We want a small folding camera quadcopter, ready to fly, for teenagers from 14 up. It goes to a big toy chain that reopens the price every year, so it has to be cheap from the first day. Keep the number of different parts and the minutes of handwork low. Plan on 200,000 sets a year. A set is the aircraft, a twin-stick remote on AAA cells that also holds the player's phone, a lead to charge from any USB-A socket, and spare propellers with the tool to fit them.

It flies in living rooms and in the garden on calm days, for 8 minutes on a charge, and the battery must swap by hand. Folded, with any guards taken off and the propellers left on, it should go in a 170 x 170 x 75 mm space. Open, with guards on, keep it under 350 mm each way so that it gets between furniture. Ready to fly it should weigh less than 180 g. A flat wall on any side should meet a guard before a propeller, and a flat landing at 20 g mustn't break anything.

The camera should aim anywhere from level to straight down, set by hand, with live pictures on the phone at 30 m and control out to 60 m. It should also notice a light-coloured wall 0.8 m away ahead, behind or on either side. The remote has to hold phones up to 75 mm wide, and its battery door must need a tool.

The designer's answer:

## What the brief turns into

The allowance is 140 g for the aircraft and 135 g for the remote and accessories, 275 g in all. Adding up the pieces gives about 155 g and 158 g, so I work the flight loads at 155 g.

- Hover: 0.155 × 9.81 / 4 = 0.38 N a rotor. Full thrust on a fresh cell is about 0.6 N.
- Landing at 20 g: 7 N a foot at 140 g, 7.6 N at 155 g.
- Folding by hand, and knocks on the guards.

## Eight minutes in the air, and a shape that folds

| Choice | Option | At the brief's limits | Result |
|---|---|---|---|
| Drive | 65 mm propeller on the motor shaft | ideal hover power rises by 116/65 = 1.8, so 9.6 min becomes about 5.4 | too short |
| | 116 mm propeller on the motor shaft | 3.6 mN·m / 0.66 mN·m per A = 5.5 A a motor in hover | too much current |
| | 116 mm propeller, geared 4.25:1 | about 1.5 A a motor | chosen |
| | 150 mm propeller, geared | same gaps give 374 mm over the guards | over 350 |
| Frame | fixed arms | 272 × 254 mm over the propellers | over 170 |
| | all arms folded along the hull | rotors of one side 28 mm apart in one line, so the blades collide | fails |
| | rear arms fold 137°, front arms 115° | 145 × 152 × 65 mm | chosen |
| Wall sensing | sensors round the hull | nose holds camera and lamps, tail the battery; several boards and leads | more handwork |
| | one turret on the back | one board, one lead | chosen |

The rotors stand 156 mm apart along the craft and 138 mm across. The discs clear each other by 40 and 22 mm, and the turret looks out through those gaps. Folded, the front pods stand 14 mm farther out than the rear ones, so the blades of a side lie beside each other. The rear arms fold first.

## Rotor drive

Each pod holds a bought 8.5 × 20 mm coreless motor, pinion down. Twelve brass teeth drive 51 acetal teeth, module 0.4, at 12.6 mm centres.

- Needed at the rotor: 3.6 mN·m at 6,200 rpm in hover, 5 mN·m at 7,500 rpm at full throttle on 3.7 V.
- At the motor: 5 / 4.25 = 1.2 mN·m, or 1.8 A. Idle current and gear loss make it about 2.2 A.
- Tooth load: 5 mN·m / 10.2 mm = 0.5 N, or about 0.5 / (2.2 × 0.4 × 0.35) = 1.6 MPa at a tooth's root, where acetal bears over 20 MPa in long running. A blade that strikes something loads the teeth more, which needs a test.
- Bearings: a 1.96 mm steel shaft in two oil-filled bronze bushes. Lift goes from the gear's hub into the lower bush's flange, through a washer and into the arm.

In hover the motors are pulsed on for about 77 % of the time, so with the Wi-Fi board the cell gives 4 × 1.5 × 0.77 + 0.3 = 4.9 A. The cell is 800 mAh. At 5 A that is 0.8 × 60 / 5 = 9.6 minutes to empty, or 8.4 with an eighth kept back.

## Arms that stay open

Each arm is one moulding from its pivot eye to the bearing tube, 37 mm away. The eye turns on a hollow journal of the lower shell, and a screw runs the journal's full length into the upper shell. An acetal leaf presses a nose into one of two notches in the eye. It should let go at about 150 mN·m, or 4 N at the rotor axis; the rotor's reaction is about 5 mN·m at full throttle.

The two notches mirror each other, so a rear arm serves left and right, and so does a front arm. The two kinds differ only in their notches. One cover and one guard serve all corners.

The landing load of 7.6 N acts 44 mm from the pivot. Across the eye, whose walls are 6.5 mm high and only about 0.95 mm thick at the notches, that gives 7.6 × 44 × 3.6 / 56 = 21 MPa, about half of what ABS bears. The notches' sharp corners raise the stress locally, which this sum leaves out. The eye therefore needs a landing test, and rounded notches if it cracks.

## Guards, camera and turret

A guard's rim reaches 75.2 mm from the rotor axis, against 58 mm for the blade. Its 116° arc covers the points where a flat wall ahead or alongside touches. At 46 mm above the floor the rim would lie about 7 mm below the blades and keep off walls, but not a hand at a corner. So it stands at 63 mm, level with the blade tips. A knock there has a lever of 28 mm on the spokes, which are 4.8 mm deep: 4 N on one alone bends the rim in by about 9 mm, of nearly 13 mm that are free. At 3 mm deep the rim would reach the blades. A rigid fork takes the knocks and two sprung prongs hold it in.

The camera pod turns on two trunnions, with an O-ring on each for friction, and lugs end the travel at 0° and 90°. Pointing down, its snout is still 13.5 mm above the floor.

The turret has an infrared emitter and a receiver on each side, behind separate panes with an opaque strip between them.

## Remote and phone

A slide and a jaw telescope out of the near edge by 43 + 39 = 82 mm. Two springs of 0.056 N/mm draw them in and grip a 75 mm phone with nearly 10 N. The near edge bows and leans, so a long phone meets the ends of the jaw's wall first, and would stop about 1.5 mm short of a 2.3 mm hook. The hook therefore reaches 5.3 mm and covers the phone's edge by 1.5 mm; a notch in the case's wall takes it when the jaw is shut. The jaw opens for about 79 mm at its wall, and past the hook for 79 - 1.5 = 77.5 mm. The hook goes over phones up to about 8.5 mm thick; only friction keeps a thicker one down, so the grip must be tried with such phones too, and the hook set higher, with a notch for it in the face's edge, if they slip out. The sticks, keys and slide switch sit on one board. The eight keys are the same moulding as the aircraft's power button.

## Materials and processes

At 200,000 sets every plastic piece earns a mould. Walls are mostly 1 to 1.5 mm. At most openings where the mould halves shut on each other, the steel leans 3° or more.

| Pieces | Material | Process and what it asks |
|---|---|---|
| Shells, arms, pod covers, battery case, turret cap, camera shells, remote case, clamp, sticks, keys, slider, aerials | ABS | injection moulded; draft, screw bosses cored out |
| Guards, propellers | PP, which bends before it breaks | injection moulded; a slide for the propeller's screw hole |
| Rotor gears, detent springs | acetal | injection moulded; gear gated on its web, off the teeth |
| Headlight and tail lenses; turret base | clear PC, tinted red for the tail; smoked PC that passes infrared | injection moulded |
| Rotor shafts | stainless steel 304 | headed, knurled, ground, drilled and tapped |
| Clamp springs | spring steel | wound |
| Circuit boards | FR4 | etched and reflowed |
| Barometer cover | foam | die cut |

Bought: motors with pinions, bushes, cells, camera, Wi-Fi board, connectors, switches, stick units, cell holder, thermistor, O-rings, washers, screws, screwdriver and charging lead.

## Leads through a fold

Two 0.7 mm leads run from each motor down a groove, along the arm, under its eye and round the journal. Slots pinch them on both sides of a slack bight of 11 mm, of which a full fold takes up 9. Each pair ends in a keyed plug on the flight board. The battery pack slides onto a two-pole connector rated 10 A.

## Assembly and service

1. Press bushes, gears and motors, and close each arm with its cover.
2. Put Wi-Fi board, camera and headlight lens into the lower shell.
3. Drop the arms on their journals, press in the detent springs, screw down the flight board and plug in the motors.
4. Close the upper shell, with its turret, by eight screws from below.
5. Fit propellers, guards and battery.

A propeller changes with one screw. A gear comes out with its shaft, after that screw and the two cover screws. A motor needs the hull opened, because its plug is inside.

## Check against the brief

| Target | Verdict |
|---|---|
| 8 minutes | 8.4 by calculation; to be tested |
| Folded in 170 × 170 × 75 mm | met: 145 × 152 × 65 |
| Open under 350 mm | met: 306 × 288 |
| Under 180 g | about 155 g by estimate; to be weighed |
| Flat wall meets a guard first | met: 17 mm outside the blades |
| Landing at 20 g | not shown yet: arm 21 MPa without the stress peaks at its notches' corners; arms, feet, journals and shells to be tested |
| Camera level to straight down | met: 0 to 90° |
| Picture at 30 m, control at 60 m | to be tested |
| Light wall at 0.8 m, four sides | about 1 m expected; to be tested |
| Phones to 75 mm wide | opens for about 77.5 mm; the grip is to be tested |
| Battery swapped by hand | met: latch pinched at the tail |
| USB-A charging, AAA cells | met: a USB-A to Micro-B lead, and a charger that draws 0.3 A of the 0.5 A a plain USB socket gives; three AAA cells |
| Remote's door needs a tool | met: two screws |
| Spares and tool | met: two propellers, one of each hand, and a screwdriver |
| Cheap, little handwork | not costed; pieces, moulds and minutes of handwork must be added up before release |

Weak spots that stay open:

- The guards' rims keep off walls, and a hand that comes level at a corner, but not every finger. That need is missed so far. Contact from above, from below between the spokes, and through the gaps of about 100 mm and more between the guards, must be tested with a dummy finger on running blades; if it is cut, the guards need bars over and under the discs and longer rims, which cost weight, thrust and flight time and cross the turret's view, so the eight minutes and the wall sensing must be tested with them.
- Both mass allowances are exceeded, by about 15 and 23 g; the pieces must get lighter or the allowances be raised. At 3.7 V I expect about 53 g of thrust a rotor, only 1.4 times the weight. Whether that is enough for the garden on a calm day isn't shown: it must be flown there near the end of a charge, and the aircraft lightened if it can't hold its place.
- At 3.7 V full throttle draws about 9.2 A through the 10 A battery connector. On a fresh cell thrust and current are higher, and for a short time it would carry more than its rating. The controller therefore adds up the currents of the four motors and shortens their pulses so that the pack never gives more than 10 A, which costs a little thrust on a fresh cell. The connector's heating needs a test.
- At 0.3 A a charge takes about three hours.
- Knocks on the guards' rims need a test with running blades. The rims' ends stand about 20° off the turret's axes, near the height of its panes, so the wall sensing must be tested with the guards on.
- The gears run dry in vented pods, and the detent leaf is always loaded. Wear and creep need a life test.

The model that follows has no bars over and under the discs, and no longer rims. The finger test holds up its release.

design.py (build123d, millimetres) builds the pieces and their assembly, and ends with product, the parts list, where each made piece names the folder of its shop programs. Its other words: bodies: what moves as one, the first standing still; joins: how the copies of a body hold; joints: a tree, each at 0 in the pose drawn; stops: copies that meet at the end of a range; couples: gears, screws, belts and cables; springs: their two ends; cables: drawn only; order: each copy with the way it comes from, and how far; show: about six seconds of the product at work; beside: lies by the product; bends: pressed aside as the other moves; limbs: a latch, tab or flap that bends as part of its piece; yearly: how many are made in a year; spec: the ratings, loads, sizes and flows of such a product; drives: what moves each axis; tools: tool points with their payload; balances: it walks, flies, swims or balances. Part 1 of 4:

FILE: design.py
"""Folding toy camera quadcopter with an obstacle turret, its remote and its accessories. The nose points to -x."""

import math
from functools import cache

from build123d import *


# Mouldings
WALL, FLOOR, DRAFT = 1.0, 1.2, 1.0
SIDE_DRAFT = 3  # the shells' flanks
SHUT_OFF = 3  # lean of an edge along which the halves of a mould shut on each other
CORNER, RIB_ROOT = 0.6, 0.4  # radii inside: between walls, and at the roots of ribs
SEAM = 34  # height at which the shells meet
DEPTH = 14.2  # from the seam to the belly

# Tapping screws: thread, pilot, clearance hole, head's recess, boss
SMALL, SMALL_PILOT, SMALL_HOLE, SMALL_RECESS, SMALL_BOSS = 1.4, 1.1, 1.6, 3.0, 3.1
LARGE, LARGE_PILOT, LARGE_HOLE, LARGE_RECESS, LARGE_BOSS = 1.7, 1.35, 1.9, 3.5, 3.6

# Skeleton
ROTOR_X, ROTOR_Y = 78, 69
SPLAY = 43  # open arm against the long axis
ARM = 37  # pivot to rotor
FRONT_FOLD, REAR_FOLD = FOLDS = 115, 180 - SPLAY  # folded, a rear arm lies along the hull, and the front one stands outside its blades
PIVOT_X, PIVOT_Y = ROTOR_X - ARM * math.cos(math.radians(SPLAY)), ROTOR_Y - ARM * math.sin(math.radians(SPLAY))
CORNERS = {"front left": (-1, -1), "front right": (-1, 1), "rear left": (1, -1), "rear right": (1, 1)}
BLADE_ANGLES = {"front left": 120, "front right": 32, "rear left": 131, "rear right": 1}
STOWED = {"front left": -15, "front right": 15, "rear left": -9, "rear right": 9}  # the blades of the folded aircraft against its long axis

# Hull and stubs. Rows: x, half width at the seam, height of the flank, half width of the deck, height of its edge, height of its crown
UPPER_HULL = [(-72, 13, 6.5, 10, 7.5, 8), (-64, 18.5, 6.5, 14.5, 8.5, 9.5), (-56, 24, 7, 19, 9.5, 11), (-44, 27, 7, 21, 11, 12.5), (-25, 28, 8.5, 23, 13.5, 15),
              (0, 28, 9, 23, 14, 15.5), (25, 27, 8.5, 21, 13.5, 15.5), (40, 25, 8, 19, 13, 15), (48, 22, 7.5, 16.5, 12, 13.5), (56, 18, 6.5, 13.5, 9.5, 10.5)]
LOWER_HULL = [(-72, 13, 2.5, 10, 4.5, 4.5), (-64, 18.5, 3, 14.5, 6, 6), (-56, 24, 4.5, 19, 8.8, 8.8), (-44, 27, 8, 22, 13.4, 13.4), (-25, 28, 10, 24, DEPTH, DEPTH),
              (0, 28, 10, 24, DEPTH, DEPTH), (25, 27, 10, 23.5, DEPTH, DEPTH), (40, 25, 10, 22, DEPTH, DEPTH), (48, 22, 10, 19, DEPTH, DEPTH), (56, 18, 10, 15.5, DEPTH, DEPTH)]
UPPER_STUB = [(-45, 15, 7, 10, 11.5, 12), (-34, 11.5, 6.5, 7.5, 10.5, 11), (-23, 8.8, 6, 5.8, 9.3, 9.8), (-12, 8.2, 5.6, 5.4, 8.6, 9), (0, 7.8, 5.4, 5.2, 7.9, 8.2), (9, 7.2, 5.3, 5, 6.8, 7)]
LOWER_STUB = [(-45, 15, 7, 10, 11, 11), (-34, 11.5, 6.5, 7.5, 10, 10), (-23, 8.8, 6, 5.8, 8.6, 8.6), (-12, 8.2, 5.6, 5.8, 7.8, 7.8), (0, 7.8, 5.4, 5.6, 7.4, 7.4), (9, 7.2, 5, 5.2, 6.8, 6.8)]
BILL_X, JAW_X, TAIL_X, END_RADIUS = -69, -66.5, 53, 66
STUB_TIP, STUB_TIP_RADIUS = 7.5, 11  # beyond the pivot
BELLY = SEAM - DEPTH
HOOD = [(-66, 6), (-52, 12), (-26, 13)]  # raised panel on the nose, half of it
HOOD_RISE = 0.4
NOSE_VENTS, TAIL_VENTS = [(-50, 15.6), (-46.5, 16.4), (-43, 17.2)], [(25, 16), (31.5, 15)]
SHELL_SCREWS = [(-37, 17.5), (34.5, 18.2)]  # each on both sides
SPIGOT_PLAY, SPIGOT_FREE = 0.2, 0.5  # the front pair of bosses sets the shells to each other; the other six have room for the shrinkage
SHELL_HOLE, PIVOT_HOLE, PIVOT_BOSS = 2.1, 1.8, 2.9  # the holes to ISO 273, coarse
SPIGOT = 1  # depth of a boss in its mate
SHELL_JOINT = 38.5  # where the bosses of the two shells meet

# Fold joint
BEAM, BEAM_TOP, BEAM_BOTTOM, BEAM_WALL = 9, 38.5, 29.8, 1.5
FOLD_PLAY = 0.15
JOURNAL, JOURNAL_BORE, JOURNAL_FLOOR, JOURNAL_STEP = 5.2, 5.4, 36.5, 6.6
EYE_BOTTOM, PIVOT_SCREW_Z = 32, 30.2  # the leads pass under the arm's eye; the screw runs the journal's length
NOTCH_DEPTH, NOTCH_WIDTH, NOTCH_FLANK, NOTCH_FLOOR = 0.85, 1.1, 65, 33.3
NOSE_DEPTH, NOSE_HEIGHT, NOSE_FACE, NOSE_FLANKS = 0.7, 1, 3.5, (60, 48)  # the steep flank holds the open arm
LEAF_LENGTH, LEAF_ROOT, LEAF_TIP, LEAF_HEIGHT, LEAF_PRELOAD = 12, 2, 1, 6.2, 0.2
LEAF_FOOT, FOOT_TIGHT, POCKET_TOP = (3.8, 4.5), 0.1, 36.5
ARM_GRIP, STUB_GRIP, LEAD_SLOT = (-25, 33.5), (-27, -0.8, 37), 0.6  # slots that pinch the motor's leads on both sides of the fold

# Pod
POD, POD_BOTTOM, POD_TOP = 25, 24.5, 47.5
POD_SEAM, COVER_END = 31, -28  # the cover ends short of the stub, and comes off with its two screws
NECK = [(-22.5, BEAM / 2), (-13.5, 9.4), (-4, 11.7)]  # from the beam to the pod, half of it
POD_SCREW = (-12.3, 6.8)  # on both sides
PEG_X, PEG_ROOT, PEG_FOOT = 7, (5.4, 6.6), (3.4, 4.8)
TUBE, TUBE_BOTTOM = 6.2, 32  # holds the bushes
WASHER = (4.3, 9, 0.8)  # ISO 7089 M4, under the tube: it carries the guard's fork
CAGE_SILL, CAGE_WINDOW = 44, 4.6

# Drive
MODULE, PINION_TEETH, GEAR_TEETH, SHIFT, BACKLASH = 0.4, 12, 51, 0.3, 0.08
MOTOR_X = -MODULE * (PINION_TEETH + GEAR_TEETH) / 2
MOTOR_D, MOTOR_L, MOTOR_SHAFT, MOTOR_SHAFT_OUT, MOTOR_Z = 8.5, 20, 1.0, 5, POD_SEAM
MOTOR_LEAD_Y, LEAD = 1.7, 0.7
MOTOR_GRIP, MOTOR_RIB, MOTOR_TIGHT, CAGE = 10, 1, 0.1, 10.7  # warm, the seat grows 0.04 more than the can
DUCT, DUCT_X = 1.7, MOTOR_X - 5.5  # the leads' groove, open toward the can, and its floor
LIP, LIP_WIDTH, LIP_Z = 3.4, 2.4, MOTOR_Z + MOTOR_L + 0.1  # over the can's rim
CAGE_TOP = LIP_Z + 1
GEAR_Z, GEAR_FACE, GEAR_HUB, GEAR_HUB_TOP = 26.6, 2.2, 5, 30.5
PINION_Z, PINION_FACE = 26.3, 3.4
SHAFT, SHAFT_SEAT, SHAFT_TOP, SHAFT_HEAD = 1.96, 2.02, 62, (3, 0.7)  # the gear's seat stays as headed
SEAT_LENGTH = GEAR_HUB_TOP - GEAR_Z - 0.3
SHAFT_FLAT, FLAT_Z = 0.7, 54  # from the axis; it clocks and drives the propeller
BUSH, BUSH_BORE, BUSH_LENGTH, BUSH_FLANGE = 4, 2, 3.5, (5.5, 0.5)
TIGHT, CAP_TIGHT = 0.04, 0.1  # interference of press fits in plastic: on hard seats, and of caps on their levers

# Propeller. Rows: radius, chord seen from above, drop of the trailing edge, thickness
BLADE_ROOT = [(0, 8, 0, 1.8), (4, 8.8, 1.5, 1.7), (10, 12, 3.9, 1.4), (16, 15.5, 6.4, 1.3), (22, 19, 8.2, 1.2)]
BLADE_TIP = [BLADE_ROOT[-1], (31, 16.3, 6, 1.1), (40, 13.6, 4.1, 1), (48, 10.9, 2.6, 0.9), (54, 8.6, 1.7, 0.8)]
BLADE_END = [BLADE_TIP[-1], (56.5, 6.8, 1.3, 0.8), (58, 3.6, 0.7, 0.8)]
BLADE_Z, BLADE_EDGE, CAMBER = 63.5, 0.7, 0.05
HUB, HUB_BOTTOM = 4.8, 48.3
PIN_SCREW, PIN_PITCH, PIN_LENGTH, PIN_HOLE, PIN_Z, PIN_SEAT = 1.2, 0.25, 2.5, 1.4, 57, 2.1  # M1.2; it ends inside the shaft

# Guard
GUARD_RADIUS, GUARD_ARC, SPOKE_ANGLE = 74, 116, 47
RIM_Z, RIM, SPOKE, SPOKE_BEND = 63, (2.4, 3.6), (1.8, 4.8), 22  # the rim lies level with the blades' tips
FAN_RADIUS, FAN_THICK, FAN_Z = 21, 2, SEAM + 0.1
FORK, FORK_TIP, FORK_Z, FORK_TOP = 10.2, -2, TUBE_BOTTOM + 0.1, FAN_Z + FAN_THICK  # rigid: it takes the knocks
GUIDE, GUIDE_END, KEYWAY = 1.2, -1, (3.4, 1.8)  # the pod's ribs beside the fork; the groove that lets it in one way up only
PRONG, PRONG_BARB, PRONG_FLANKS = 1.6, 0.55, (50, 25)  # sprung: they hook behind those ribs

# Nose
HEADLIGHT_TOP, HEADLIGHT_END, LENS_WALL = 40, -55, 1.2
HEADLIGHT = [(JAW_X + 0.2, 0), (-63.7, 18.3), (HEADLIGHT_END - 0.1, 23.9)]
LENS_SCREW = (-53.5, 17.5)  # on both sides
CAMERA_X, CAMERA_Z, CAMERA_TILT = -54, 23.5, 90
BARREL, BARREL_WIDTH, SNOUT, SNOUT_LENGTH = 15, 19, 10, 10
TRUNNION, TRUNNION_END, CHEEK_Y = 4, 12.6, 10.25
CHEEK = (CAMERA_X - 4.5, CAMERA_X + 4.5, CHEEK_Y - 1, TRUNNION_END + 1.6)  # its ends and its flanks
LUG_RADIUS, LUG_THICK, LUG_Y = 9, 2, (6.5, 9)  # ends the tilt both ways
CAMERA_BASE, CAMERA_LENS = (2.5, 8), 7
ORING_CORD = 1

# Back
BUTTON_X, BUTTON, BUTTON_SEAT, BUTTON_TOP, BUTTON_TRAVEL = -41, 8, 45, 48, 0.25
BUTTON_LIFT, BUTTON_SKIRT = 0.4, 1.3  # play over the flange, so that the closed shells never hold the switch down
POWER_SWITCH, PLUNGER = 9.5, 3.5  # height of the tactile switch, and the plunger on which the button is pressed
TAIL_LAMP, TAIL_LENS, TAIL_SEAT = (42, 11.5), 8, 45.3
TURRET_X, TURRET, TURRET_FOOT, TURRET_CORNER = -10, (30, 25), (25, 20), 3.5
TURRET_Z, TURRET_SEAM, TURRET_EAVES, TURRET_TOP = 50, 53.5, 62, 64
PANE, PANE_TOP = 11, 58.5
MULLION = 1.2  # keeps each emitter's light out of the receiver's half of the pane
TURRET_SCREWS = [(TURRET_X - 5.5, 0), (TURRET_X + 5.5, 0)]
TURRET_SCREW_Z, TURRET_SLOT = 47.5, (4.4, 6.5)
TURRET_PEGS, PEG = [(TURRET_X + side * 8.2, side * 6.6) for side in (1, -1)], 1.5

# Boards
BOARD = 0.8
FLIGHT_Z = 35.5
FLIGHT_OUTLINE = [(-60, 9), (-32, 9), (-32, 21.5), (24, 21.5), (24, 9), (37, 9), (37, 14), (45, 14)]  # half of it
FLIGHT_SCREWS = [(-25, 11.5), (6, 18.2)]  # each on both sides
MOTOR_SOCKETS = {-1: (-22, 18.5), 1: (19.6, 18.5)}  # front and rear, on both sides
MOTOR_SOCKET, MOTOR_PLUG, MOTOR_PITCH = (7.5, 3.8, 6), (6.3, 2.6, 6.9), 2.5  # JST EH, two ways, 3 A
WIFI_SOCKET, TURRET_SOCKET, AERIAL_PAD, BAROMETER = (-50.5, -5.5), (-18.2, 0), (35, 0), (13, -7)
FOAM = (8, 4)
TURRET_BOARD, TURRET_BOARD_Z = (25, 20), 53
WIFI_X, WIFI_Z, WIFI, WIFI_SCREW_Y = -38, 25, (12, 26), 10.8

# Battery pack
PACK_FRONT, PACK_WIDTH, PACK_BOTTOM, PACK_SEAM, PACK_TOP = -20.5, 29, BELLY + FLOOR + 0.1, 27.2, 33.7
PACK_PLAY = 0.25
CELL, CELL_X, CELL_Z, CELL_RIB_Y = (42, 25, 8), 22, 23.6, 9.8  # on two ribs, with room above it to swell
THERMISTOR, THERMISTOR_X, THERMISTOR_PADS = (6, 3.6, 0.5), 16, [(-2.9, 7.3), (-2.9, 5.5)]  # taped on the cell
CHARGER, CHARGER_X, CHARGER_Z = (18, 26), -10, 23.2
CHARGER_PEG, CHARGER_REST, CELL_PADS = (-3.5, 10.5), (-3, -10.5), [(-3.2, 2.4), (-3.2, -2.4)]
PACK_SCREWS = [((-16.5, 10.5), 22.3), ((46, 11.2), PACK_SEAM - SPIGOT - WALL)]  # place and height of the head, each on both sides; the front ones hold the board too
POLE_Y, POLE_Z, POLE = 2, 25.6, 1
SOCKET, PLUG, PLUG_X, PLUG_STEM = (6, 7.4, 3.1), (8, 9, 5), PACK_FRONT - 1.3, 3
MICRO_B = (6.85, 1.8)  # shell of a USB Micro-B plug
LATCH_ROOT, LATCH_CATCH, LATCH_END, LATCH_WIDTH, LATCH_THICK, LATCH_LIFT = 33, 48, 57, 14, 1.5, 2  # its end and the lid's lip are pinched together
BARB, BARB_WIDTH = 0.9, 7
CHARGE_LAMP = (-3.3, -9.6)
HOLD_DOWN, HOOK_X, HOOK_REACH, HOOK_Z = (29, 12), (-19, -10), 1.4, (SEAM, FLIGHT_Z - 0.2)  # posts over the pack's tail, hooks over its nose

# Remote: x to the right, y away from the pilot, z out of the face, z = 0 at its seam
REMOTE_AT, REMOTE_TURN, REMOTE_TILT = (-217, 132), -9, 20
REMOTE_PLAN = [(0, -31), (66, -26), (71.5, 2), (72, 33), (0, 44)]  # ends and middles of its arcs, half of it
REMOTE_CORNER, REMOTE_WALL, REMOTE_FACE, REMOTE_TAPER = 6, 1.5, 9, 12
REMOTE_TOE, REMOTE_DEEP = (-30, -18.5), -50  # a line of the sloping base, and a level below all of it
BAND_Y, BAND_Z, BAND_BEVEL = 31, 5.5, (38, 2.5, 0.9)  # the step's edge is bevelled between the aerials: half length, width, depth
STICK, STICK_DOME, STICK_POST, STICK_TOP, STICK_THROW = (53, -2), 26, 8, 23, 23
WELL, WELL_HOLE, WELL_DEPTH = 31, 24.2, 1.6
KEYS = [(29, 9), (29, -4), (29, -17), (54, 22)]  # each on both sides
SLIDER_Y, SLIDER, SLIDER_TRAVEL = -19, (5, 3.6), 2
LAMP_Y, REMOTE_AERIAL_PAD = -9, (20, 17)
AERIAL_PIVOT, AERIAL_EYE, AERIAL_WIDTH, AERIAL_THICK, AERIAL_OPEN = (33, 35.6), 8.5, 9, 3, 98
AERIAL = [(0, -4.5), (22, -4.5), (30, -1), (60, 0.8), (60, 4), (0, 4.5)]  # plan, along its length
AERIAL_PIN, AERIAL_BOSS, AERIAL_GAP = 4, 4, 0.1
AERIAL_SEAT = -AERIAL_BOSS - AERIAL_GAP - 0.05  # the screw seats on the pin's end, just clear of the boss
AERIAL_CORD, GLAND = 1.5, (7.8, 1.1)  # an O-ring under each aerial holds its setting
AERIAL_STEP = AERIAL_THICK + 0.4  # the right aerial folds over the left
AERIAL_FLAT = 3.7  # from the pivot to a flat at the back of the left one's eye, which sinks its gate
AERIAL_HEEL = 3.5  # the square end of its collar swings clear of the folded left blade's tip
REMOTE_BOARD, REMOTE_BOARD_TOP = 1.2, -6.5
REMOTE_OUTLINE = [(-48, -23), (48, -23), (63, -14), (63, 29), (48, 34), (-48, 34), (-63, 29), (-63, -14)]
REMOTE_SCREWS = [(41, -18.5), (41, 25)]  # each on both sides
REMOTE_TABS = [(20, 42), (58, 36), (71, 6), (50, -28)]  # on the back's rim, inside the face's, each on both sides
KEY_SWITCH, STICK_BODY, STICK_LEVER = 14, (13, 10), (4, 11)
HOLDER, HOLDER_Y, AAA = (52, 36, 12), 11, (10.3, 44.3)  # for three AAA cells
DOOR, DOOR_THICK, DOOR_SCREW_X = (72, 42), 1.3, 31.5
DOOR_GATE_Y, DOOR_NOTCH = HOLDER_Y + 8, (1, 6)  # a notch beside the door's right end takes a fingernail, and the mark of its gate

LEG_X, LEG_Y, LEG_WALL, LEG_PLAY = (26.6, 37.4), (-24.3, 31.5), 1.3, 0.2  # one on each side of the cells
PHONE_BED, LEG_SILL = -10, -17.1  # the phone lies on the jaw's legs; the slide's run on the case
SLIDE_PULL, JAW_PULL = 43, 39
SEAT_Y, SEAT_X = -26.4, 38.8
JAW_HOOK, JAW_TAB = (20, 5.3), (12, -19.3)  # half width and reach over the phone's edge; half width and end of the finger's tab
STOP_BOSS, STOP_WASHER, STOP_LUG = 2.8, 5, 2.5
COIL_WIRE, COIL, COIL_TURNS, COIL_FREE = 0.4, 4, 96, 46  # 0.056 N/mm: the two grip a phone with 7 to 10 N
COIL_X, COIL_Y, COIL_PEG = 30.4, (-22.5, 33.2), 1.8

SPARE_A, SPARE_A_REST = (-222, 42, 101, 16.5), (0, 179.1)  # x, y, heading and height of the hub's end; roll and pitch
SPARE_B, SPARE_B_REST = (-185, 42, 96, 1.7), (-42.8, 13.5)
DRIVER_AT, DRIVER_HANDLE, DRIVER_BLADE = (-178, -21, 63), (6.5, 49), (1.6, 35)
USB_A_AT, MICRO_B_AT = (-139, -6.5, 238), (-97, 108, 71)
USB_A = (12, 4.5, 12)  # shell of a USB Type-A plug
USB_A_GRIP, MICRO_B_GRIP, USB_CORD = (15, 7, 15), (10, 6, 14), 2.4
USB_ROUTE = [(-119, 24), (-112.5, 45), (-110, 66), (-104.5, 88)]


def lean(height, draft=DRAFT):
    return abs(height) * math.tan(math.radians(draft))


def polar(radius, angle):
    return radius * math.cos(math.radians(angle)), radius * math.sin(math.radians(angle))


def paired(*spots):
    """Each spot on both sides of the centre line."""
    return [(x, side * y) for x, y in spots for side in (1, -1)]


def whole(half):
    """A closed outline from its half."""
    return [*half, *[(x, -y) for x, y in reversed(half) if y]]


def anticlockwise(points):
    area = sum(a[0] * b[1] - a[1] * b[0] for a, b in zip(points, [*points[1:], points[0]]))
    return points if area > 0 else points[::-1]


def posts(spots, d, root, tip, draft=DRAFT):
    """Round bosses or core pins, d across at the tip and wider toward the root."""
    radii = (d / 2 + lean(tip - root, draft), d / 2)
    with BuildPart() as part:
        with Locations(*[(x, y, (root + tip) / 2) for x, y in spots]):
            if draft:
                Cone(*(radii if tip > root else radii[::-1]), abs(tip - root))
            else:
                Cylinder(d / 2, abs(tip - root))
    return part.part


def prism(points, root, tip, draft=DRAFT, radius=0):
    """An outline, drawn at the root, that narrows toward the tip."""
    with BuildPart() as part:
        with BuildSketch(Plane.XY.offset(root)) as plan:
            Polygon(*anticlockwise(points), align=None)
            if radius:
                fillet(plan.vertices(), radius)
        extrude(amount=abs(tip - root), dir=(0, 0, 1), taper=draft)
        if tip < root:
            mirror(about=Plane.XY.offset(root), mode=Mode.REPLACE)
    return part.part


def slab(x0, x1, y0, y1, root, tip, draft=DRAFT, radius=0):
    (x0, x1), (y0, y1) = sorted((x0, x1)), sorted((y0, y1))
    return prism([(x0, y0), (x1, y0), (x1, y1), (x0, y1)], root, tip, draft, radius)


def edges_at(body, z):
    return body.edges().filter_by(lambda edge: all(abs((edge @ t).Z - z) < 0.01 for t in (0, 0.5, 1)))


def coved(room, mouth, radius=CORNER):
    """A pocket with all its corners rounded but those of its mouth, which lies at its bottom (0) or its top (-1)."""
    with BuildPart() as pocket:
        add(room)
        fillet(pocket.edges() - pocket.edges().group_by(Axis.Z)[mouth], radius)
    return pocket.part


def rooted(rib, floor):
    """An upright rib with its root rounded, on a foot that lies within the floor."""
    box, level = rib.bounding_box(), floor - 0.03
    with BuildPart() as body:
        add(slab(box.min.X - 1, box.max.X + 1, box.min.Y - 1, box.max.Y + 1, level, box.min.Z, 0))
        add(rib)
        fillet(body.faces().filter_by(Plane.XY).sort_by(Axis.Z)[-2].inner_wires()[0].edges(), RIB_ROOT)
    return body.part


def sides(shape):
    """A feature and its mirror image across the centre line."""
    return [shape, shape.mirror(Plane.XZ)]


def at_stubs(*shapes):
    """A feature drawn about one pivot (x outward, y toward the waist), on all four stubs; of two, the first is for the front."""
    front, rear = (sides(shape.moved(Location((PIVOT_X, PIVOT_Y, 0), SPLAY))) for shape in (shapes[0], shapes[-1]))
    return rear + [s.mirror(Plane.YZ) for s in front]


def evened(rows, count):
    """Rows at even steps, on curves through the given ones that never overshoot."""
    rates = [[(v - u) / (b[0] - a[0]) for u, v in zip(a, b)] for a, b in zip(rows, rows[1:])]
    slopes = [rates[0], *([2 * p * q / (p + q) if p * q > 0 else 0 for p, q in zip(a, b)] for a, b in zip(rates, rates[1:])), rates[-1]]
    out = []
    for i in range(count):
        x = rows[0][0] + (rows[-1][0] - rows[0][0]) * i / (count - 1)
        k = max(j for j in range(len(rows) - 1) if rows[j][0] <= x + 1e-9)
        h = rows[k + 1][0] - rows[k][0]
        t = (x - rows[k][0]) / h
        out.append([(1 + 2 * t) * (1 - t) ** 2 * a + t * (1 - t) ** 2 * h * p + t * t * (3 - 2 * t) * b + t * t * (t - 1) * h * q
                    for a, b, p, q in zip(rows[k], rows[k + 1], slopes[k], slopes[k + 1])])
    return out


def lofted(rows, count, side, wall):
    """Half a body above (side 1) or below the seam: flank, rounded shoulder and deck. With a wall, the room inside it."""
    rows = evened(rows, count)
    with BuildPart() as body:
        for k, (x, wide, flank, deck, edge, crown) in enumerate(rows):
            a, b = rows[max(k - 1, 0)], rows[min(k + 1, count - 1)]
            across, up = (wall * math.hypot(1, (b[i] - a[i]) / (b[0] - a[0])) for i in (1, 5))
            up *= 1 if side > 0 else FLOOR / WALL
            past = 2 * abs(wall)
            foot = Vector(wide - across + lean(past, SIDE_DRAFT), -past)
            knee = Vector(wide - across - lean(flank - 0.4 * up, SIDE_DRAFT), flank - 0.4 * up)
            brow = Vector(deck - 0.4 * across, edge - up)
            bulge = (knee + brow) / 2 + Vector(brow.Y - knee.Y, knee.X - brow.X) * 0.08
            right = [(p.X, SEAM + side * p.Y) for p in (foot, knee, bulge, brow)]
            left = [(-y, z) for y, z in right]
            with BuildSketch(Plane.YZ.offset(x)):
                with BuildLine():
                    Polyline(left[1], left[0], right[0], right[1])
                    ThreePointArc(*right[1:])
                    ThreePointArc(*left[1:])
                    if side > 0:
                        ThreePointArc(right[3], (0, SEAM + crown - up), left[3])
                    else:
                        Line(right[3], left[3])
                make_face()
        loft()
    return body.part


def end_cone(x, radius, side, wall, draft):
    """Rounds an end of hull or stub in plan; radius is that at the seam."""
    return posts([(x, 0)], 2 * (radius - wall - lean(20, draft)), SEAM - 4 * side, SEAM + 20 * side, draft)


@cache
def hull(side, wall=0.0):
    with BuildPart() as body:
        add(lofted(UPPER_HULL if side > 0 else LOWER_HULL, 17, side, wall))
        add(end_cone((BILL_X if side > 0 else JAW_X) + END_RADIUS, END_RADIUS, side, wall, SIDE_DRAFT), mode=Mode.INTERSECT)
        add(end_cone(TAIL_X - END_RADIUS, END_RADIUS, side, wall, 8 if side > 0 else SIDE_DRAFT), mode=Mode.INTERSECT)
    return body.part


@cache
def airframe(side, wall=0.0):
    """Hull and stubs on one side of the seam."""
    with BuildPart() as stub:
        add(lofted(UPPER_STUB if side > 0 else LOWER_STUB, 10, side, wall))
        with BuildPart(mode=Mode.SUBTRACT):
            add(slab(1, 15, -15, 15, SEAM - 15, SEAM + 15, 0))
            add(end_cone(STUB_TIP - STUB_TIP_RADIUS, STUB_TIP_RADIUS, side, wall, SIDE_DRAFT), mode=Mode.SUBTRACT)
    with BuildPart() as body:
        add(hull(side, wall))
        add(at_stubs(stub.part))
    return body.part


def folded(fold, along, across):
    """A point of the folded arm (from the pivot, toward the stub), in the stub's frame."""
    (ux, uy), (nx, ny) = polar(along, fold), polar(across, fold + 90)
    return ux + nx, uy + ny


FOLDED_EDGE = [(ARM + NECK[0][0] - 0.3, BEAM / 2), (ARM + NECK[1][0] - 0.3, NECK[1][1] + 0.2)]


def arm_slots(side):
    """What an arm sweeps between its two stops."""
    edge = [(FOLDED_EDGE[1][0] + 3, 5), (FOLDED_EDGE[1][0] + 3, FOLDED_EDGE[1][1] - 0.5), *FOLDED_EDGE[::-1], (0, BEAM / 2)]
    outlines = [[(0, -BEAM / 2), (12, -BEAM / 2), (12, 14), *[folded(fold, *p) for p in edge]] for fold in FOLDS]
    return at_stubs(*[prism(outline, SEAM, BEAM_TOP + FOLD_PLAY if side > 0 else BEAM_BOTTOM - FOLD_PLAY) for outline in outlines])


def stop_ribs(side):
    """Walls behind the slots, against which the folded arms stop."""
    line = [(6, BEAM / 2), *FOLDED_EDGE]
    outline = [(a, b - 0.3) for a, b in line] + [(a - 0.3, b + WALL + 0.2) for a, b in line[::-1]]
    return at_stubs(*[prism([folded(fold, *p) for p in outline], SEAM + 9.5 * side, SEAM - 2.5 * side, 0.5) for fold in FOLDS])


def notch_angle(fold):
    """The open and the folded notch mirror each other, so that an arm serves on either side."""
    return 180 - fold / 2


def lead_slot(x, y, mouth, floor):
    """Pinches two leads, which go in through a vee."""
    way_in = math.copysign(1, floor - mouth)
    with BuildPart() as slot:
        with BuildSketch(Plane.YZ.offset(x)):
            half = [(LEAD_SLOT / 2 + 0.8, mouth - 0.1 * way_in), (LEAD_SLOT / 2, mouth + way_in), (LEAD_SLOT / 2, floor)]
            Polygon(*anticlockwise([(y + u, z) for u, z in half] + [(y - u, z) for u, z in half[::-1]]), align=None)
        extrude(amount=1, both=True)
    return slot.part


PIVOTS = paired((PIVOT_X, PIVOT_Y), (-PIVOT_X, PIVOT_Y))
LEAF_X, LEAF_Z = BEAM / 2 - NOSE_DEPTH - LEAF_PRELOAD + NOSE_HEIGHT, EYE_BOTTOM + 0.1
LEAF_BACK = LEAF_X + LEAF_TIP
FOOT_X, FOOT_Y = (LEAF_BACK - LEAF_ROOT, LEAF_BACK - LEAF_ROOT + LEAF_FOOT[0]), (-LEAF_LENGTH - LEAF_FOOT[1], -LEAF_LENGTH)


def at_detents(shape):
    """A feature drawn about one pivot with x through the detent's nose, on all four stubs."""
    return at_stubs(*[shape.rotate(Axis.Z, -notch_angle(fold)) for fold in FOLDS])


def headlight_notch():
    return slab(HEADLIGHT_END, BILL_X - 5, -27, 27, SEAM, HEADLIGHT_TOP, 0.5)


def make_upper_shell():
    top = SEAM + 17
    with BuildPart() as hood:
        add(hull(1, -HOOD_RISE))
        add(prism(whole(HOOD), SEAM + 7, top, 5, 2), mode=Mode.INTERSECT)
    with BuildPart() as room:
        add(airframe(1, WALL))
        with BuildPart(mode=Mode.SUBTRACT):
            add(stop_ribs(1))
            add(posts(PIVOTS, PIVOT_BOSS, top, JOURNAL_FLOOR, 0.5))
            add(posts(paired(*SHELL_SCREWS), LARGE_BOSS, top, SHELL_JOINT - SPIGOT, 0.5))
            add(posts(paired(HOLD_DOWN), 2.2, top, SEAM))  # keep the pack down
            add(at_detents(posts([(sum(FOOT_X) / 2, sum(FOOT_Y) / 2)], 1.6, top, LEAF_Z + LEAF_HEIGHT + 0.1)))  # keep the detent springs down
            add(posts([(BUTTON_X, 0)], BUTTON + 2.6, top, BUTTON_SEAT))
            add(posts(paired(TAIL_LAMP), TAIL_LENS + 2.2, top, TAIL_SEAT))
            add(posts(TURRET_SCREWS, SMALL_RECESS + 0.6, top, TURRET_SCREW_Z))
    with BuildPart() as shell:
        add(airframe(1))
        add(hood.part)
        add(prism(octagon(*TURRET_FOOT, TURRET_CORNER - 1, TURRET_X), TURRET_Z - 2, TURRET_Z))
        add(posts(TURRET_PEGS, PEG - 0.2, TURRET_Z, TURRET_Z + 1.2, 5))
        add(room.part, mode=Mode.SUBTRACT)
        add([*arm_slots(1), headlight_notch()], mode=Mode.SUBTRACT)
        add(posts(PIVOTS, PIVOT_BOSS, SEAM + 7, JOURNAL_FLOOR, 0.5))
        add(posts(PIVOTS, SMALL_PILOT, JOURNAL_FLOOR, JOURNAL_FLOOR + 4, 0), mode=Mode.SUBTRACT)
        with BuildPart(mode=Mode.SUBTRACT):  # pilots, cored up to the wall
            add(posts(paired(*SHELL_SCREWS), LARGE_PILOT - 0.2, SHELL_JOINT - SPIGOT, top, 0.55))
            add(airframe(1, FLOOR), mode=Mode.INTERSECT)
        add([posts([(BUTTON_X, 0)], BUTTON + 0.4, BUTTON_SEAT, top, 0), posts([(BUTTON_X, 0)], BUTTON + 0.4, BUTTON_SEAT, BUTTON_SEAT + 0.3, 35)], mode=Mode.SUBTRACT)
        add(posts(paired(TAIL_LAMP), TAIL_LENS + 0.1, TAIL_SEAT, top, 0), mode=Mode.SUBTRACT)
        add(posts(TURRET_SCREWS, SMALL_HOLE, TURRET_SCREW_Z, top, 0), mode=Mode.SUBTRACT)
        with BuildSketch(Plane.XY.offset(SEAM + 8)):
            for side in (1, -1):
                with Locations(*[(x, side * y) for x, y in NOSE_VENTS]):
                    SlotOverall(5, 1.3, rotation=side * 70)
                with Locations(*[(x, side * y) for x, y in TAIL_VENTS]):
                    SlotOverall(8, 2.6, rotation=side * 100)
            with Locations((TURRET_X, 0)):
                RectangleRounded(*TURRET_SLOT, 1)
        extrude(amount=10, mode=Mode.SUBTRACT)
    return shell.part


def chin_opening():
    """The camera pod's way in from above, with the grooves for its trunnions."""
    front, rear = CAMERA_X - BARREL / 2 - 0.5, CAMERA_X + BARREL / 2 + 0.4
    wide, top = CHEEK_Y + lean(SEAM - CAMERA_Z, 0.6), SEAM
    with BuildPart() as way:
        add(prism(whole([(CAMERA_X - SNOUT_LENGTH - 0.4, SNOUT / 2 + 0.5), (front, SNOUT / 2 + 0.5), (front, wide), (rear, wide)]), top, BELLY - 4, 0.6))
        add(slab(CAMERA_X - TRUNNION / 2 - 0.21, CAMERA_X + TRUNNION / 2 + 0.21, -TRUNNION_END - 0.4, TRUNNION_END + 0.4, top, CAMERA_Z, 0.6))
        with Locations((CAMERA_X, 0, CAMERA_Z)):
            Cylinder(TRUNNION / 2 + 0.08, 2 * TRUNNION_END + 0.4, rotation=(90, 0, 0))
    return way.part


def chin_pad(inner):
    """A cheek where it stands out of the chin, from y = inner outward."""
    return slab(CHEEK[0] - 0.4, CHEEK[1] + 0.4, inner, CHEEK[3] + 0.3, CAMERA_Z + 4, CAMERA_Z - 3.4, SHUT_OFF)


def pack_opening():
    wide = PACK_WIDTH / 2 + PACK_PLAY + lean(DEPTH - FLOOR, 0.6)
    return slab(TAIL_X - 8, TAIL_X + 5, -wide, wide, SEAM, BELLY + FLOOR + 0.05, 0.6)


def beside_hook(beyond, y0, y1, root, tip):
    """Longer than the hook by so much at each end of its tip; the ends lean as the mould's blade does, the flanks by their draft."""
    grow = beyond + lean(tip - root, SHUT_OFF)
    return slab(HOOK_X[0] - grow, HOOK_X[1] + grow, y0 - 5, y1 + 5, root, tip, SHUT_OFF) & slab(HOOK_X[0] - 5, HOOK_X[1] + 5, y0, y1, root, tip, 0.6)


def hook_windows():
    """Where a blade of the mould reaches through the belly, under each hook. It leans on the three sides where it shuts on the core."""
    rail, root, tip = PACK_WIDTH / 2 + PACK_PLAY, BELLY - 1, HOOK_Z[1] - 0.5
    inner = rail - HOOK_REACH - 0.5 - lean(tip - root, SHUT_OFF)
    return sides(beside_hook(0.3, inner - 1, rail + 0.17, root, tip) & slab(HOOK_X[0] - 5, HOOK_X[1] + 5, inner, rail + 5, root, tip, SHUT_OFF))


def make_lower_shell():
    bottom, rail, plug_x = BELLY - 1, PACK_WIDTH / 2 + PACK_PLAY, PLUG_X - PLUG[0]
    grip_x, grip_y, grip_z = STUB_GRIP
    (x0, x1), (y0, y1) = FOOT_X, FOOT_Y
    tower = [(x0 - 1.3, y1 - 0.4), (x0 - 1.3, y0 - 0.5), (x0 - 0.4, y0 - 1.4), (x1 + 1.4, y0 - 1.4), (x1 + 1.4, y1 + 1.4), (x0 + 0.4, y1 + 1.4), (x0 + 0.4, y1 - 0.4)]
    with BuildPart() as room:
        add(airframe(-1, WALL))
        with BuildPart(mode=Mode.SUBTRACT):
            add(stop_ribs(-1))
            add(posts(PIVOTS, JOURNAL + 2, bottom, BEAM_BOTTOM - FOLD_PLAY))
            add(posts(paired(*SHELL_SCREWS), LARGE_BOSS + 2.4, bottom, SEAM, 0.8))
            add(posts(paired(LENS_SCREW), SMALL_BOSS, bottom, SEAM))
            add(posts(paired(*FLIGHT_SCREWS), SMALL_BOSS + 0.3, bottom, SEAM, 0.5))
            add(posts(paired((WIFI_X, WIFI_SCREW_Y)), SMALL_BOSS, bottom, WIFI_Z))
            add(sides(rooted(slab(PACK_FRONT + 1, SHELL_SCREWS[1][0], rail, rail + 1.5, bottom, PACK_SEAM, 0.6), BELLY + FLOOR)))
            add(sides(slab(FLIGHT_SCREWS[1][0] - 1.2, FLIGHT_SCREWS[1][0] + 1.2, rail + 0.5, FLIGHT_SCREWS[1][1], bottom, PACK_SEAM, 0.6)))
            add(sides(slab(*CHEEK, bottom, SEAM - 4, 0.5)))
            add(sides(slab(CAMERA_X + BARREL / 2, CAMERA_X + LUG_RADIUS + 0.5, LUG_Y[0] - 0.5, LUG_Y[1] + 0.5, bottom, CAMERA_Z - LUG_THICK / 2)))
            add(slab(plug_x - WALL - 0.4, PACK_FRONT - 0.05, -PLUG[1] / 2 - WALL - 0.4, PLUG[1] / 2 + WALL + 0.4, bottom, POLE_Z + 0.4, 0.6))
    with BuildPart() as towers:  # of the detent springs and the leads' grips
        add(at_detents(prism(tower, SEAM - 8, POCKET_TOP, 0.6)))
        add(at_stubs(slab(grip_x - 0.8, grip_x + 0.8, grip_y - 2.55, grip_y + 2.55, bottom, grip_z + 2, 0.6)))
        add(airframe(-1, WALL / 2) + slab(-80, 80, -80, 80, SEAM - 1, grip_z + 3, 0), mode=Mode.INTERSECT)
    with BuildPart() as pad:
        add(chin_pad(CHEEK[2]))
        fillet(pad.edges().group_by(Axis.Z)[1].group_by(Axis.Y)[-1], 1)
    with BuildPart() as hook:  # its ramp presses the pack's nose down to the plug's pins
        with BuildSketch(Plane.XZ.offset(HOOK_REACH - rail)):
            Polygon((HOOK_X[0], HOOK_Z[0]), (HOOK_X[1] - 3.5, HOOK_Z[0]), (HOOK_X[1], HOOK_Z[1] - 0.5), (HOOK_X[1], HOOK_Z[1]), (HOOK_X[0], HOOK_Z[1]), align=None)
        extrude(amount=-HOOK_REACH - 0.5)
    with BuildPart() as shell:
        add(airframe(-1))
        add(sides(pad.part))
        add(room.part, mode=Mode.SUBTRACT)
        add([*arm_slots(-1), chin_opening(), pack_opening()], mode=Mode.SUBTRACT)
        add(posts(PIVOTS, JOURNAL_STEP, BEAM_BOTTOM - FOLD_PLAY, EYE_BOTTOM - FOLD_PLAY))
        add(posts(PIVOTS, JOURNAL - 0.15, EYE_BOTTOM - FOLD_PLAY, BEAM_TOP, 0.8))
        add(posts(paired(*SHELL_SCREWS), LARGE_BOSS + 2.2, SEAM, SHELL_JOINT))
        add(posts(paired(*FLIGHT_SCREWS), SMALL_BOSS + 0.3, SEAM, FLIGHT_Z, 0))
        add(towers.part)
        add(sides(beside_hook(0.2, rail - 0.2, rail + 1.7, BELLY + FLOOR / 2, HOOK_Z[1])))
        with BuildPart(mode=Mode.SUBTRACT):
            add(posts(PIVOTS, SMALL_RECESS, bottom, PIVOT_SCREW_Z, 0.5))
            add(posts(PIVOTS, PIVOT_HOLE, JOURNAL_FLOOR, PIVOT_SCREW_Z, 0.5))
            add(posts(PIVOTS, PIVOT_BOSS + SPIGOT_FREE, BEAM_TOP, JOURNAL_FLOOR, 0.5))
            add(posts(paired(*SHELL_SCREWS), LARGE_RECESS, bottom, SHELL_JOINT - SPIGOT - FLOOR, 0.5))
            add(posts(paired(*SHELL_SCREWS), SHELL_HOLE, SHELL_JOINT - SPIGOT - FLOOR, SHELL_JOINT - SPIGOT, 0))
            add([posts(paired(spot), LARGE_BOSS + play, SHELL_JOINT, SHELL_JOINT - SPIGOT, 3) for spot, play in zip(SHELL_SCREWS, (SPIGOT_PLAY, SPIGOT_FREE))])
            add(posts(paired(LENS_SCREW), SMALL_PILOT - 0.05, SEAM, SEAM - 5, 0.6))
            add(posts(paired(*FLIGHT_SCREWS), SMALL_PILOT - 0.05, FLIGHT_Z, FLIGHT_Z - 5, 0.6))
            add(posts(paired((WIFI_X, WIFI_SCREW_Y)), SMALL_PILOT, WIFI_Z, WIFI_Z - 3.8, 0))
            # pocket that takes the push and pull on the battery plug, open for its pins
            add(slab(plug_x - 0.2, PLUG_X + 0.2, -PLUG[1] / 2 - 0.2, PLUG[1] / 2 + 0.2, POLE_Z + 0.4, POLE_Z - PLUG[2] / 2 - 0.2, 2))
            add(slab(PLUG_X, PACK_FRONT + 1, -POLE_Y - 1.2, POLE_Y + 1.2, SEAM, POLE_Z - 1.2, 0))
            # pockets of the detent springs
            seat = (x0 + FOOT_TIGHT / 2, x1 - FOOT_TIGHT / 2)
            add(at_detents(slab(*seat, y0 + FOOT_TIGHT / 2, y1, POCKET_TOP, LEAF_Z, 0)))
            add(at_detents(slab(x0 - 0.2, x1 + 0.2, y0 - 0.2, y1 + 0.25, POCKET_TOP, LEAF_Z + 2.9, 3)))
            add(at_detents(slab(seat[0] + 0.4, seat[1] - 0.4, y0 + 0.5, y1 - 1.6, LEAF_Z, LEAF_Z - 3.6)))
            add(at_detents(slab(x0 - 0.1, LEAF_BACK + 0.2, y1 - 0.4, y1 + 2, POCKET_TOP, LEAF_Z - 0.2, 0.6)))
            add(at_stubs(lead_slot(grip_x, grip_y, grip_z + 2, grip_z - 1)))
            # catch of the pack's latch, windows under the hooks, and vents under the Wi-Fi board
            add(slab(LATCH_CATCH - 6, LATCH_CATCH + 0.3, -BARB_WIDTH / 2 - 0.6, BARB_WIDTH / 2 + 0.6, bottom, BELLY + 3, 0, 0.4))
            add(hook_windows())
            for y in (-6, -3, 0, 3, 6):
                add(slab(WIFI_X - 4, WIFI_X + 4, y - 0.7, y + 0.7, bottom, BELLY + 4, 0, 0.6))
        add(sides(hook.part))
    return shell.part


def make_headlight_lens():
    ear_top = SEAM + LENS_WALL
    with BuildPart() as lens:
        for inset, mode in ((0, Mode.ADD), (LENS_WALL, Mode.SUBTRACT)):
            (tip, _), (corner_x, corner_y), (end_x, end_y) = HEADLIGHT
            corner, end = (corner_x + 0.9 * inset, corner_y - 0.65 * inset), (end_x, end_y - 1.2 * inset)
            with BuildSketch(Plane.XY.offset(SEAM)):
                with BuildLine():
                    ThreePointArc(corner, (tip + inset, 0), (corner[0], -corner[1]))
                    Polyline(corner, end, *([(end_x + 2, end[1]), (end_x + 2, -end[1])] if inset else []), (end_x, -end[1]), (corner[0], -corner[1]))
                make_face()
            extrude(amount=HEADLIGHT_TOP - SEAM - 0.05, taper=-0.6 if inset else DRAFT, mode=mode)
        ear = [(CAMERA_X - 3, LUG_Y[0]), (CAMERA_X - LUG_THICK / 2, LUG_Y[0]), (CAMERA_X - LUG_THICK / 2, LUG_Y[1] + 0.8), (CAMERA_X + 3, LUG_Y[1] + 0.8), (CAMERA_X + 3, 21), (-59.5, 20.3), (-62, 18.6), (CAMERA_X - 3, 14)]
        add(sides(prism(ear, SEAM, ear_top, 0)))
        # fingers on the camera's trunnions, and the stops of its tilt
        add(sides(slab(CAMERA_X - TRUNNION / 2 + 0.1, CAMERA_X + TRUNNION / 2 - 0.1, CHEEK_Y + 0.6, TRUNNION_END, SEAM, CAMERA_Z + TRUNNION / 2 + 0.1, 0.6)))
        add(sides(slab(CAMERA_X - 2.4, CAMERA_X - LUG_THICK / 2, *LUG_Y, SEAM, CAMERA_Z + BARREL / 2 + 0.3, 0)))
        add(posts(paired(LENS_SCREW), SMALL_HOLE, SEAM, ear_top, 0), mode=Mode.SUBTRACT)
    return lens.part


def make_tail_lens():
    radius, high = TAIL_LENS / 2, 2.9
    with BuildPart() as lens:
        with BuildSketch(Plane.XZ):
            with BuildLine():
                Polyline((radius, high), (radius, 0), (radius + 1, 0), (radius + 1, -1), (radius - 1.1, -1), (radius - 1.2, high - 0.6))
                RadiusArc((radius - 1.2, high - 0.6), (0, high - 0.2), -10)
                Line((0, high - 0.2), (0, high + 0.9))
                RadiusArc((0, high + 0.9), (radius, high), 10)
            make_face()
        revolve(axis=Axis.Z)
    return lens.part


SWITCH_TOP = FLIGHT_Z + BOARD + POWER_SWITCH


def make_power_button():
    high = BUTTON_TOP - BUTTON_SEAT
    with BuildPart() as button:
        add(posts([(0, 0)], BUTTON, 0, high, 0))
        chamfer(button.edges().group_by(Axis.Z)[-1], 0.4)
        add(posts([(0, 0)], BUTTON + 2, -BUTTON_LIFT, -BUTTON_SKIRT, 0))
        add(posts([(0, 0)], BUTTON, 0, -BUTTON_SKIRT, 0))
        add(posts([(0, 0)], BUTTON - 2.1, -BUTTON_SKIRT, high - WALL), mode=Mode.SUBTRACT)
        with PolarLocations(0, 2, 0, 180):  # ribs that grip the plunger and seat on its end
            add(slab(0.5 - BUTTON / 2, BUTTON / 2 - 0.5, -0.5, 0.5, high - WALL, -BUTTON_SKIRT))
        add(posts([(0, 0)], PLUNGER - CAP_TIGHT, -BUTTON_SKIRT, SWITCH_TOP - BUTTON_SEAT, 0), mode=Mode.SUBTRACT)
        add(posts([(0, 0)], PLUNGER - CAP_TIGHT, -BUTTON_SKIRT, 0.4 - BUTTON_SKIRT, 35), mode=Mode.SUBTRACT)
    return button.part


def octagon(long, wide, corner, x=0):
    return whole([(x - long / 2, wide / 2 - corner), (x - long / 2 + corner, wide / 2), (x + long / 2 - corner, wide / 2), (x + long / 2, wide / 2 - corner)])


def turret_body(levels, wall=0.0):
    """Octagonal storeys: (height, length, width) each."""
    with BuildPart() as body:
        for z, long, wide in levels:
            with BuildSketch(Plane.XY.offset(z)):
                Polygon(*octagon(long - 2 * wall, wide - 2 * wall, TURRET_CORNER * wide / TURRET[1] - 0.6 * wall, TURRET_X)[::-1], align=None)
        loft(ruled=True)
    return body.part


def turret_hood(wall=0.0):
    long, wide = TURRET
    return turret_body([(TURRET_SEAM, long, wide), (TURRET_EAVES - 0.4 * wall, long - 1, wide - 1), (TURRET_TOP - wall * FLOOR / WALL, long - 4.4 + 1.2 * wall, wide - 4.4 + 1.2 * wall)], wall)


def turret_windows(play):
    """Two on each side: one for the emitter, one for the receiver."""
    spans = [(side * (MULLION / 2 + 0.1 - play), side * (PANE / 2 + play)) for side in (1, -1)]
    return [*[slab(TURRET_X - 20, TURRET_X + 20, *span, TURRET_SEAM, PANE_TOP + play, 3) for span in spans],
            *[slab(TURRET_X + span[0], TURRET_X + span[1], -20, 20, TURRET_SEAM, PANE_TOP + play, 3) for span in spans]]


def make_turret_cap():
    roof, foot, half = TURRET_TOP - WALL, TURRET_BOARD_Z + BOARD + 0.1, MULLION / 2
    with BuildPart() as fins:  # from the mullions inward: they shade the receivers from the emitters
        add([slab(TURRET_X + side * 6.6, TURRET_X + side * TURRET[0] / 2, -half, half, roof, foot, 0.6) for side in (1, -1)])
        add(sides(slab(TURRET_X - half, TURRET_X + half, 4.5, TURRET[1] / 2, roof, foot, 0.6)))
        add(turret_hood(WALL / 2), mode=Mode.INTERSECT)
    with BuildPart() as cap:
        add(turret_hood())
        add(coved(turret_hood(WALL), 0, 2 * CORNER), mode=Mode.SUBTRACT)
        add(turret_windows(0.1), mode=Mode.SUBTRACT)
        add(posts(TURRET_SCREWS, SMALL_BOSS, TURRET_TOP - WALL / 2, TURRET_BOARD_Z + BOARD))
        add(fins.part)
        add(posts(TURRET_SCREWS, SMALL_PILOT, TURRET_BOARD_Z + BOARD, TURRET_TOP - FLOOR, 0), mode=Mode.SUBTRACT)
        add(sides(slab(TURRET_X - 10, TURRET_X + 10, 5.5, 7.5, TURRET_TOP, TURRET_TOP + 0.5, 20)))  # two ridges and a boss on the roof
        add(posts([(TURRET_X, 0)], 6, TURRET_TOP, TURRET_TOP + 0.5, 20))
    return cap.part


def turret_tray(wall=0.0):
    return turret_body([(TURRET_Z + wall, *(v + 0.8 * wall for v in TURRET_FOOT)), (TURRET_SEAM - 1.5 + 0.4 * wall, *(v - 0.4 for v in TURRET)), (TURRET_SEAM, *(v - 0.2 for v in TURRET))], wall)


def make_turret_base():
    long, wide = TURRET
    with BuildPart() as panes:
        add(turret_body([(TURRET_SEAM, long - 0.2, wide - 0.2), (PANE_TOP, long - 0.7, wide - 0.7)]))
        add(turret_body([(TURRET_SEAM, long - 0.2, wide - 0.2), (PANE_TOP, long - 0.1, wide - 0.1)], 1.25), mode=Mode.SUBTRACT)
        with BuildPart(mode=Mode.INTERSECT):
            add(turret_windows(0))
    with BuildPart() as base:
        add(turret_tray())
        add(turret_tray(1.25), mode=Mode.SUBTRACT)
        add(panes.part)
        add(posts(TURRET_SCREWS, SMALL_BOSS + 0.6, TURRET_Z + 1, TURRET_BOARD_Z))
        add(posts(TURRET_PEGS, PEG + 1.9, TURRET_Z + 1, TURRET_BOARD_Z))  # on the shell's pegs; their own locate the board
        add(posts(TURRET_PEGS, PEG - 0.2, TURRET_BOARD_Z, TURRET_BOARD_Z + 1.2, 5))
        add(posts(TURRET_PEGS, SMALL_HOLE, TURRET_Z, TURRET_Z + 1.5, 0), mode=Mode.SUBTRACT)
        add(posts(TURRET_SCREWS, SMALL_HOLE, TURRET_Z, TURRET_BOARD_Z, 0), mode=Mode.SUBTRACT)
        with BuildSketch(Plane.XY.offset(TURRET_Z)):
            with Locations((TURRET_X, 0)):
                RectangleRounded(*TURRET_SLOT, 1)
        extrude(amount=2, mode=Mode.SUBTRACT)
    return base.part


def beam(start, end):
    """The arm's beam above the cover."""
    half, bevel = BEAM / 2, 1.2
    with BuildPart() as body:
        with BuildSketch(Plane.YZ.offset(start)):
            outline = [(half, POD_SEAM), (half - lean(BEAM_TOP - bevel - POD_SEAM, 0.6), BEAM_TOP - bevel), (half - bevel, BEAM_TOP)]
            Polygon(*outline, *[(-y, z) for y, z in outline[::-1]], align=None)
        extrude(amount=end - start, dir=(1, 0, 0))
    return body.part


def beam_sole(start, end):
    """The beam's sole, under the cover's seam."""
    with BuildPart() as body:
        with BuildSketch(Plane.YZ.offset(start)):
            Trapezoid(BEAM, POD_SEAM - BEAM_BOTTOM, 85, align=(Align.CENTER, Align.MIN), rotation=180)
        extrude(amount=end - start, dir=(1, 0, 0))
    return body.part.moved(Pos(0, 0, POD_SEAM))


def neck(wall, tip, draft):
    """The shoulders between beam and pod."""
    outline = [(NECK[0][0] - 2 + wall, NECK[0][1] - 1.1 - 0.6 * wall), (NECK[1][0] + 0.4 * wall, NECK[1][1] - wall), (NECK[2][0], NECK[2][1] - wall)]
    return prism(whole(outline), POD_SEAM, tip, draft)

@cache
def pod_top(wall=0.0):
    """Dome and shoulders; with a wall, the room inside them."""
    radius = POD / 2 - wall
    with BuildPart() as body:
        with BuildSketch(Plane.XZ) as dome:
            with BuildLine():
                Polyline((0, POD_TOP - 1.5 - wall), (0, POD_SEAM), (radius, POD_SEAM), (radius - 0.2, BEAM_TOP + 0.3 - 0.4 * wall), (radius - 1.1, BEAM_TOP + 1.2 - 0.4 * wall), (radius - 1.3, 42 - 0.1 * wall))
                RadiusArc((radius - 1.3, 42 - 0.1 * wall), (8 - 0.2 * wall, 45.2 - wall), -(3.8 - wall))
                Line((8 - 0.2 * wall, 45.2 - wall), (0, POD_TOP - 1.5 - wall))
            make_face()
            fillet(dome.vertices().sort_by(Axis.Y)[2 if wall else 3], CORNER)  # the hollow side of its step
        revolve(axis=Axis.Z)
        shoulders = neck(wall, BEAM_TOP - wall, 1)
        add(coved(shoulders, 0) if wall else shoulders)
    return body.part


def motor_seat():
    """A drafted bore with four straight ribs that grip the can, each with a lead-in; the leads' groove slits it from end to end."""
    grip, grip_top = (MOTOR_D - MOTOR_TIGHT) / 2, POD_SEAM + MOTOR_GRIP
    groove = (DUCT_X, MOTOR_X, -DUCT / 2, DUCT / 2)
    with BuildPart() as rib:
        with BuildSketch(Plane.XZ):
            Polygon((grip + 0.4, POD_SEAM), (grip + 0.4, grip_top), (grip, grip_top), (grip, POD_SEAM + 0.8), align=None)
        extrude(amount=MOTOR_RIB / 2, both=True)
    with BuildPart() as seat:
        add([posts([(MOTOR_X, 0)], MOTOR_D + 0.1, end, grip_top, 0.6) for end in (POD_SEAM, CAGE_TOP)])
        add([slab(*groove, end, grip_top, 0.6) for end in (POD_SEAM, CAGE_TOP)])
        add(slab(DUCT_X - 1.5, *groove[1:], POD_SEAM, BEAM_TOP - BEAM_WALL, 0.6))  # out into the beam
        with Locations((MOTOR_X, 0)), PolarLocations(0, 4, 45):
            add(rib.part, mode=Mode.SUBTRACT)
    return seat.part


def lip_taper():
    """The lip's flanks, which lean on down with the blade of the mould that forms its underside."""
    grow = lean(LIP_Z - POD_SEAM, SHUT_OFF)
    return slab(MOTOR_X + LIP - 0.3 - grow, MOTOR_X + CAGE, -LIP_WIDTH / 2 - grow, LIP_WIDTH / 2 + grow, POD_SEAM, CAGE_TOP, SHUT_OFF)


def lip_groove():
    """Where the mould reaches up under the lip; it closes in to the can's size at the top."""
    return posts([(MOTOR_X, 0)], MOTOR_D, POD_SEAM, LIP_Z, 0.55) & lip_taper()


GUIDE_Y = FORK / 2 + 0.1
PRONG_Y = GUIDE_Y + GUIDE + 0.15
GUARD_WINDOWS = [(-GUIDE_Y, GUIDE_Y), *[sorted(side * y for y in (GUIDE_Y + GUIDE, PRONG_Y + PRONG + PRONG_BARB + 0.4)) for side in (1, -1)]]


def guard_windows():
    """For the guard's fork and its two prongs. Their mouths, where the halves of the mould shut, lean more than the guides behind them."""
    top = FORK_TOP + 0.1
    grow, behind = lean(top - POD_SEAM, SHUT_OFF), posts([(0, 0)], POD - 1.5 * WALL, top, POD_SEAM, 0.5)
    return [slab(6, POD / 2 + 3, y0, y1, POD_SEAM, top, 0.5) + (slab(6, POD / 2 + 3, y0 - grow, y1 + grow, POD_SEAM, top, SHUT_OFF) - behind) for y0, y1 in GUARD_WINDOWS]


def arm_channel(grow=0.0):
    half = BEAM / 2 - BEAM_WALL + grow
    return coved(slab(-ARM + BEAM / 2 - grow, MOTOR_X, -half, half, BEAM_BOTTOM, BEAM_TOP - BEAM_WALL + grow, 0.6), 0, BEAM_WALL / 2 + grow)


def cage_windows():
    """The two cooling windows of the motor's cage."""
    return slab(MOTOR_X - CAGE_WINDOW / 2 - 0.3, MOTOR_X + CAGE_WINDOW / 2 + 0.3, -7, 7, CAGE_TOP, CAGE_SILL, 2)
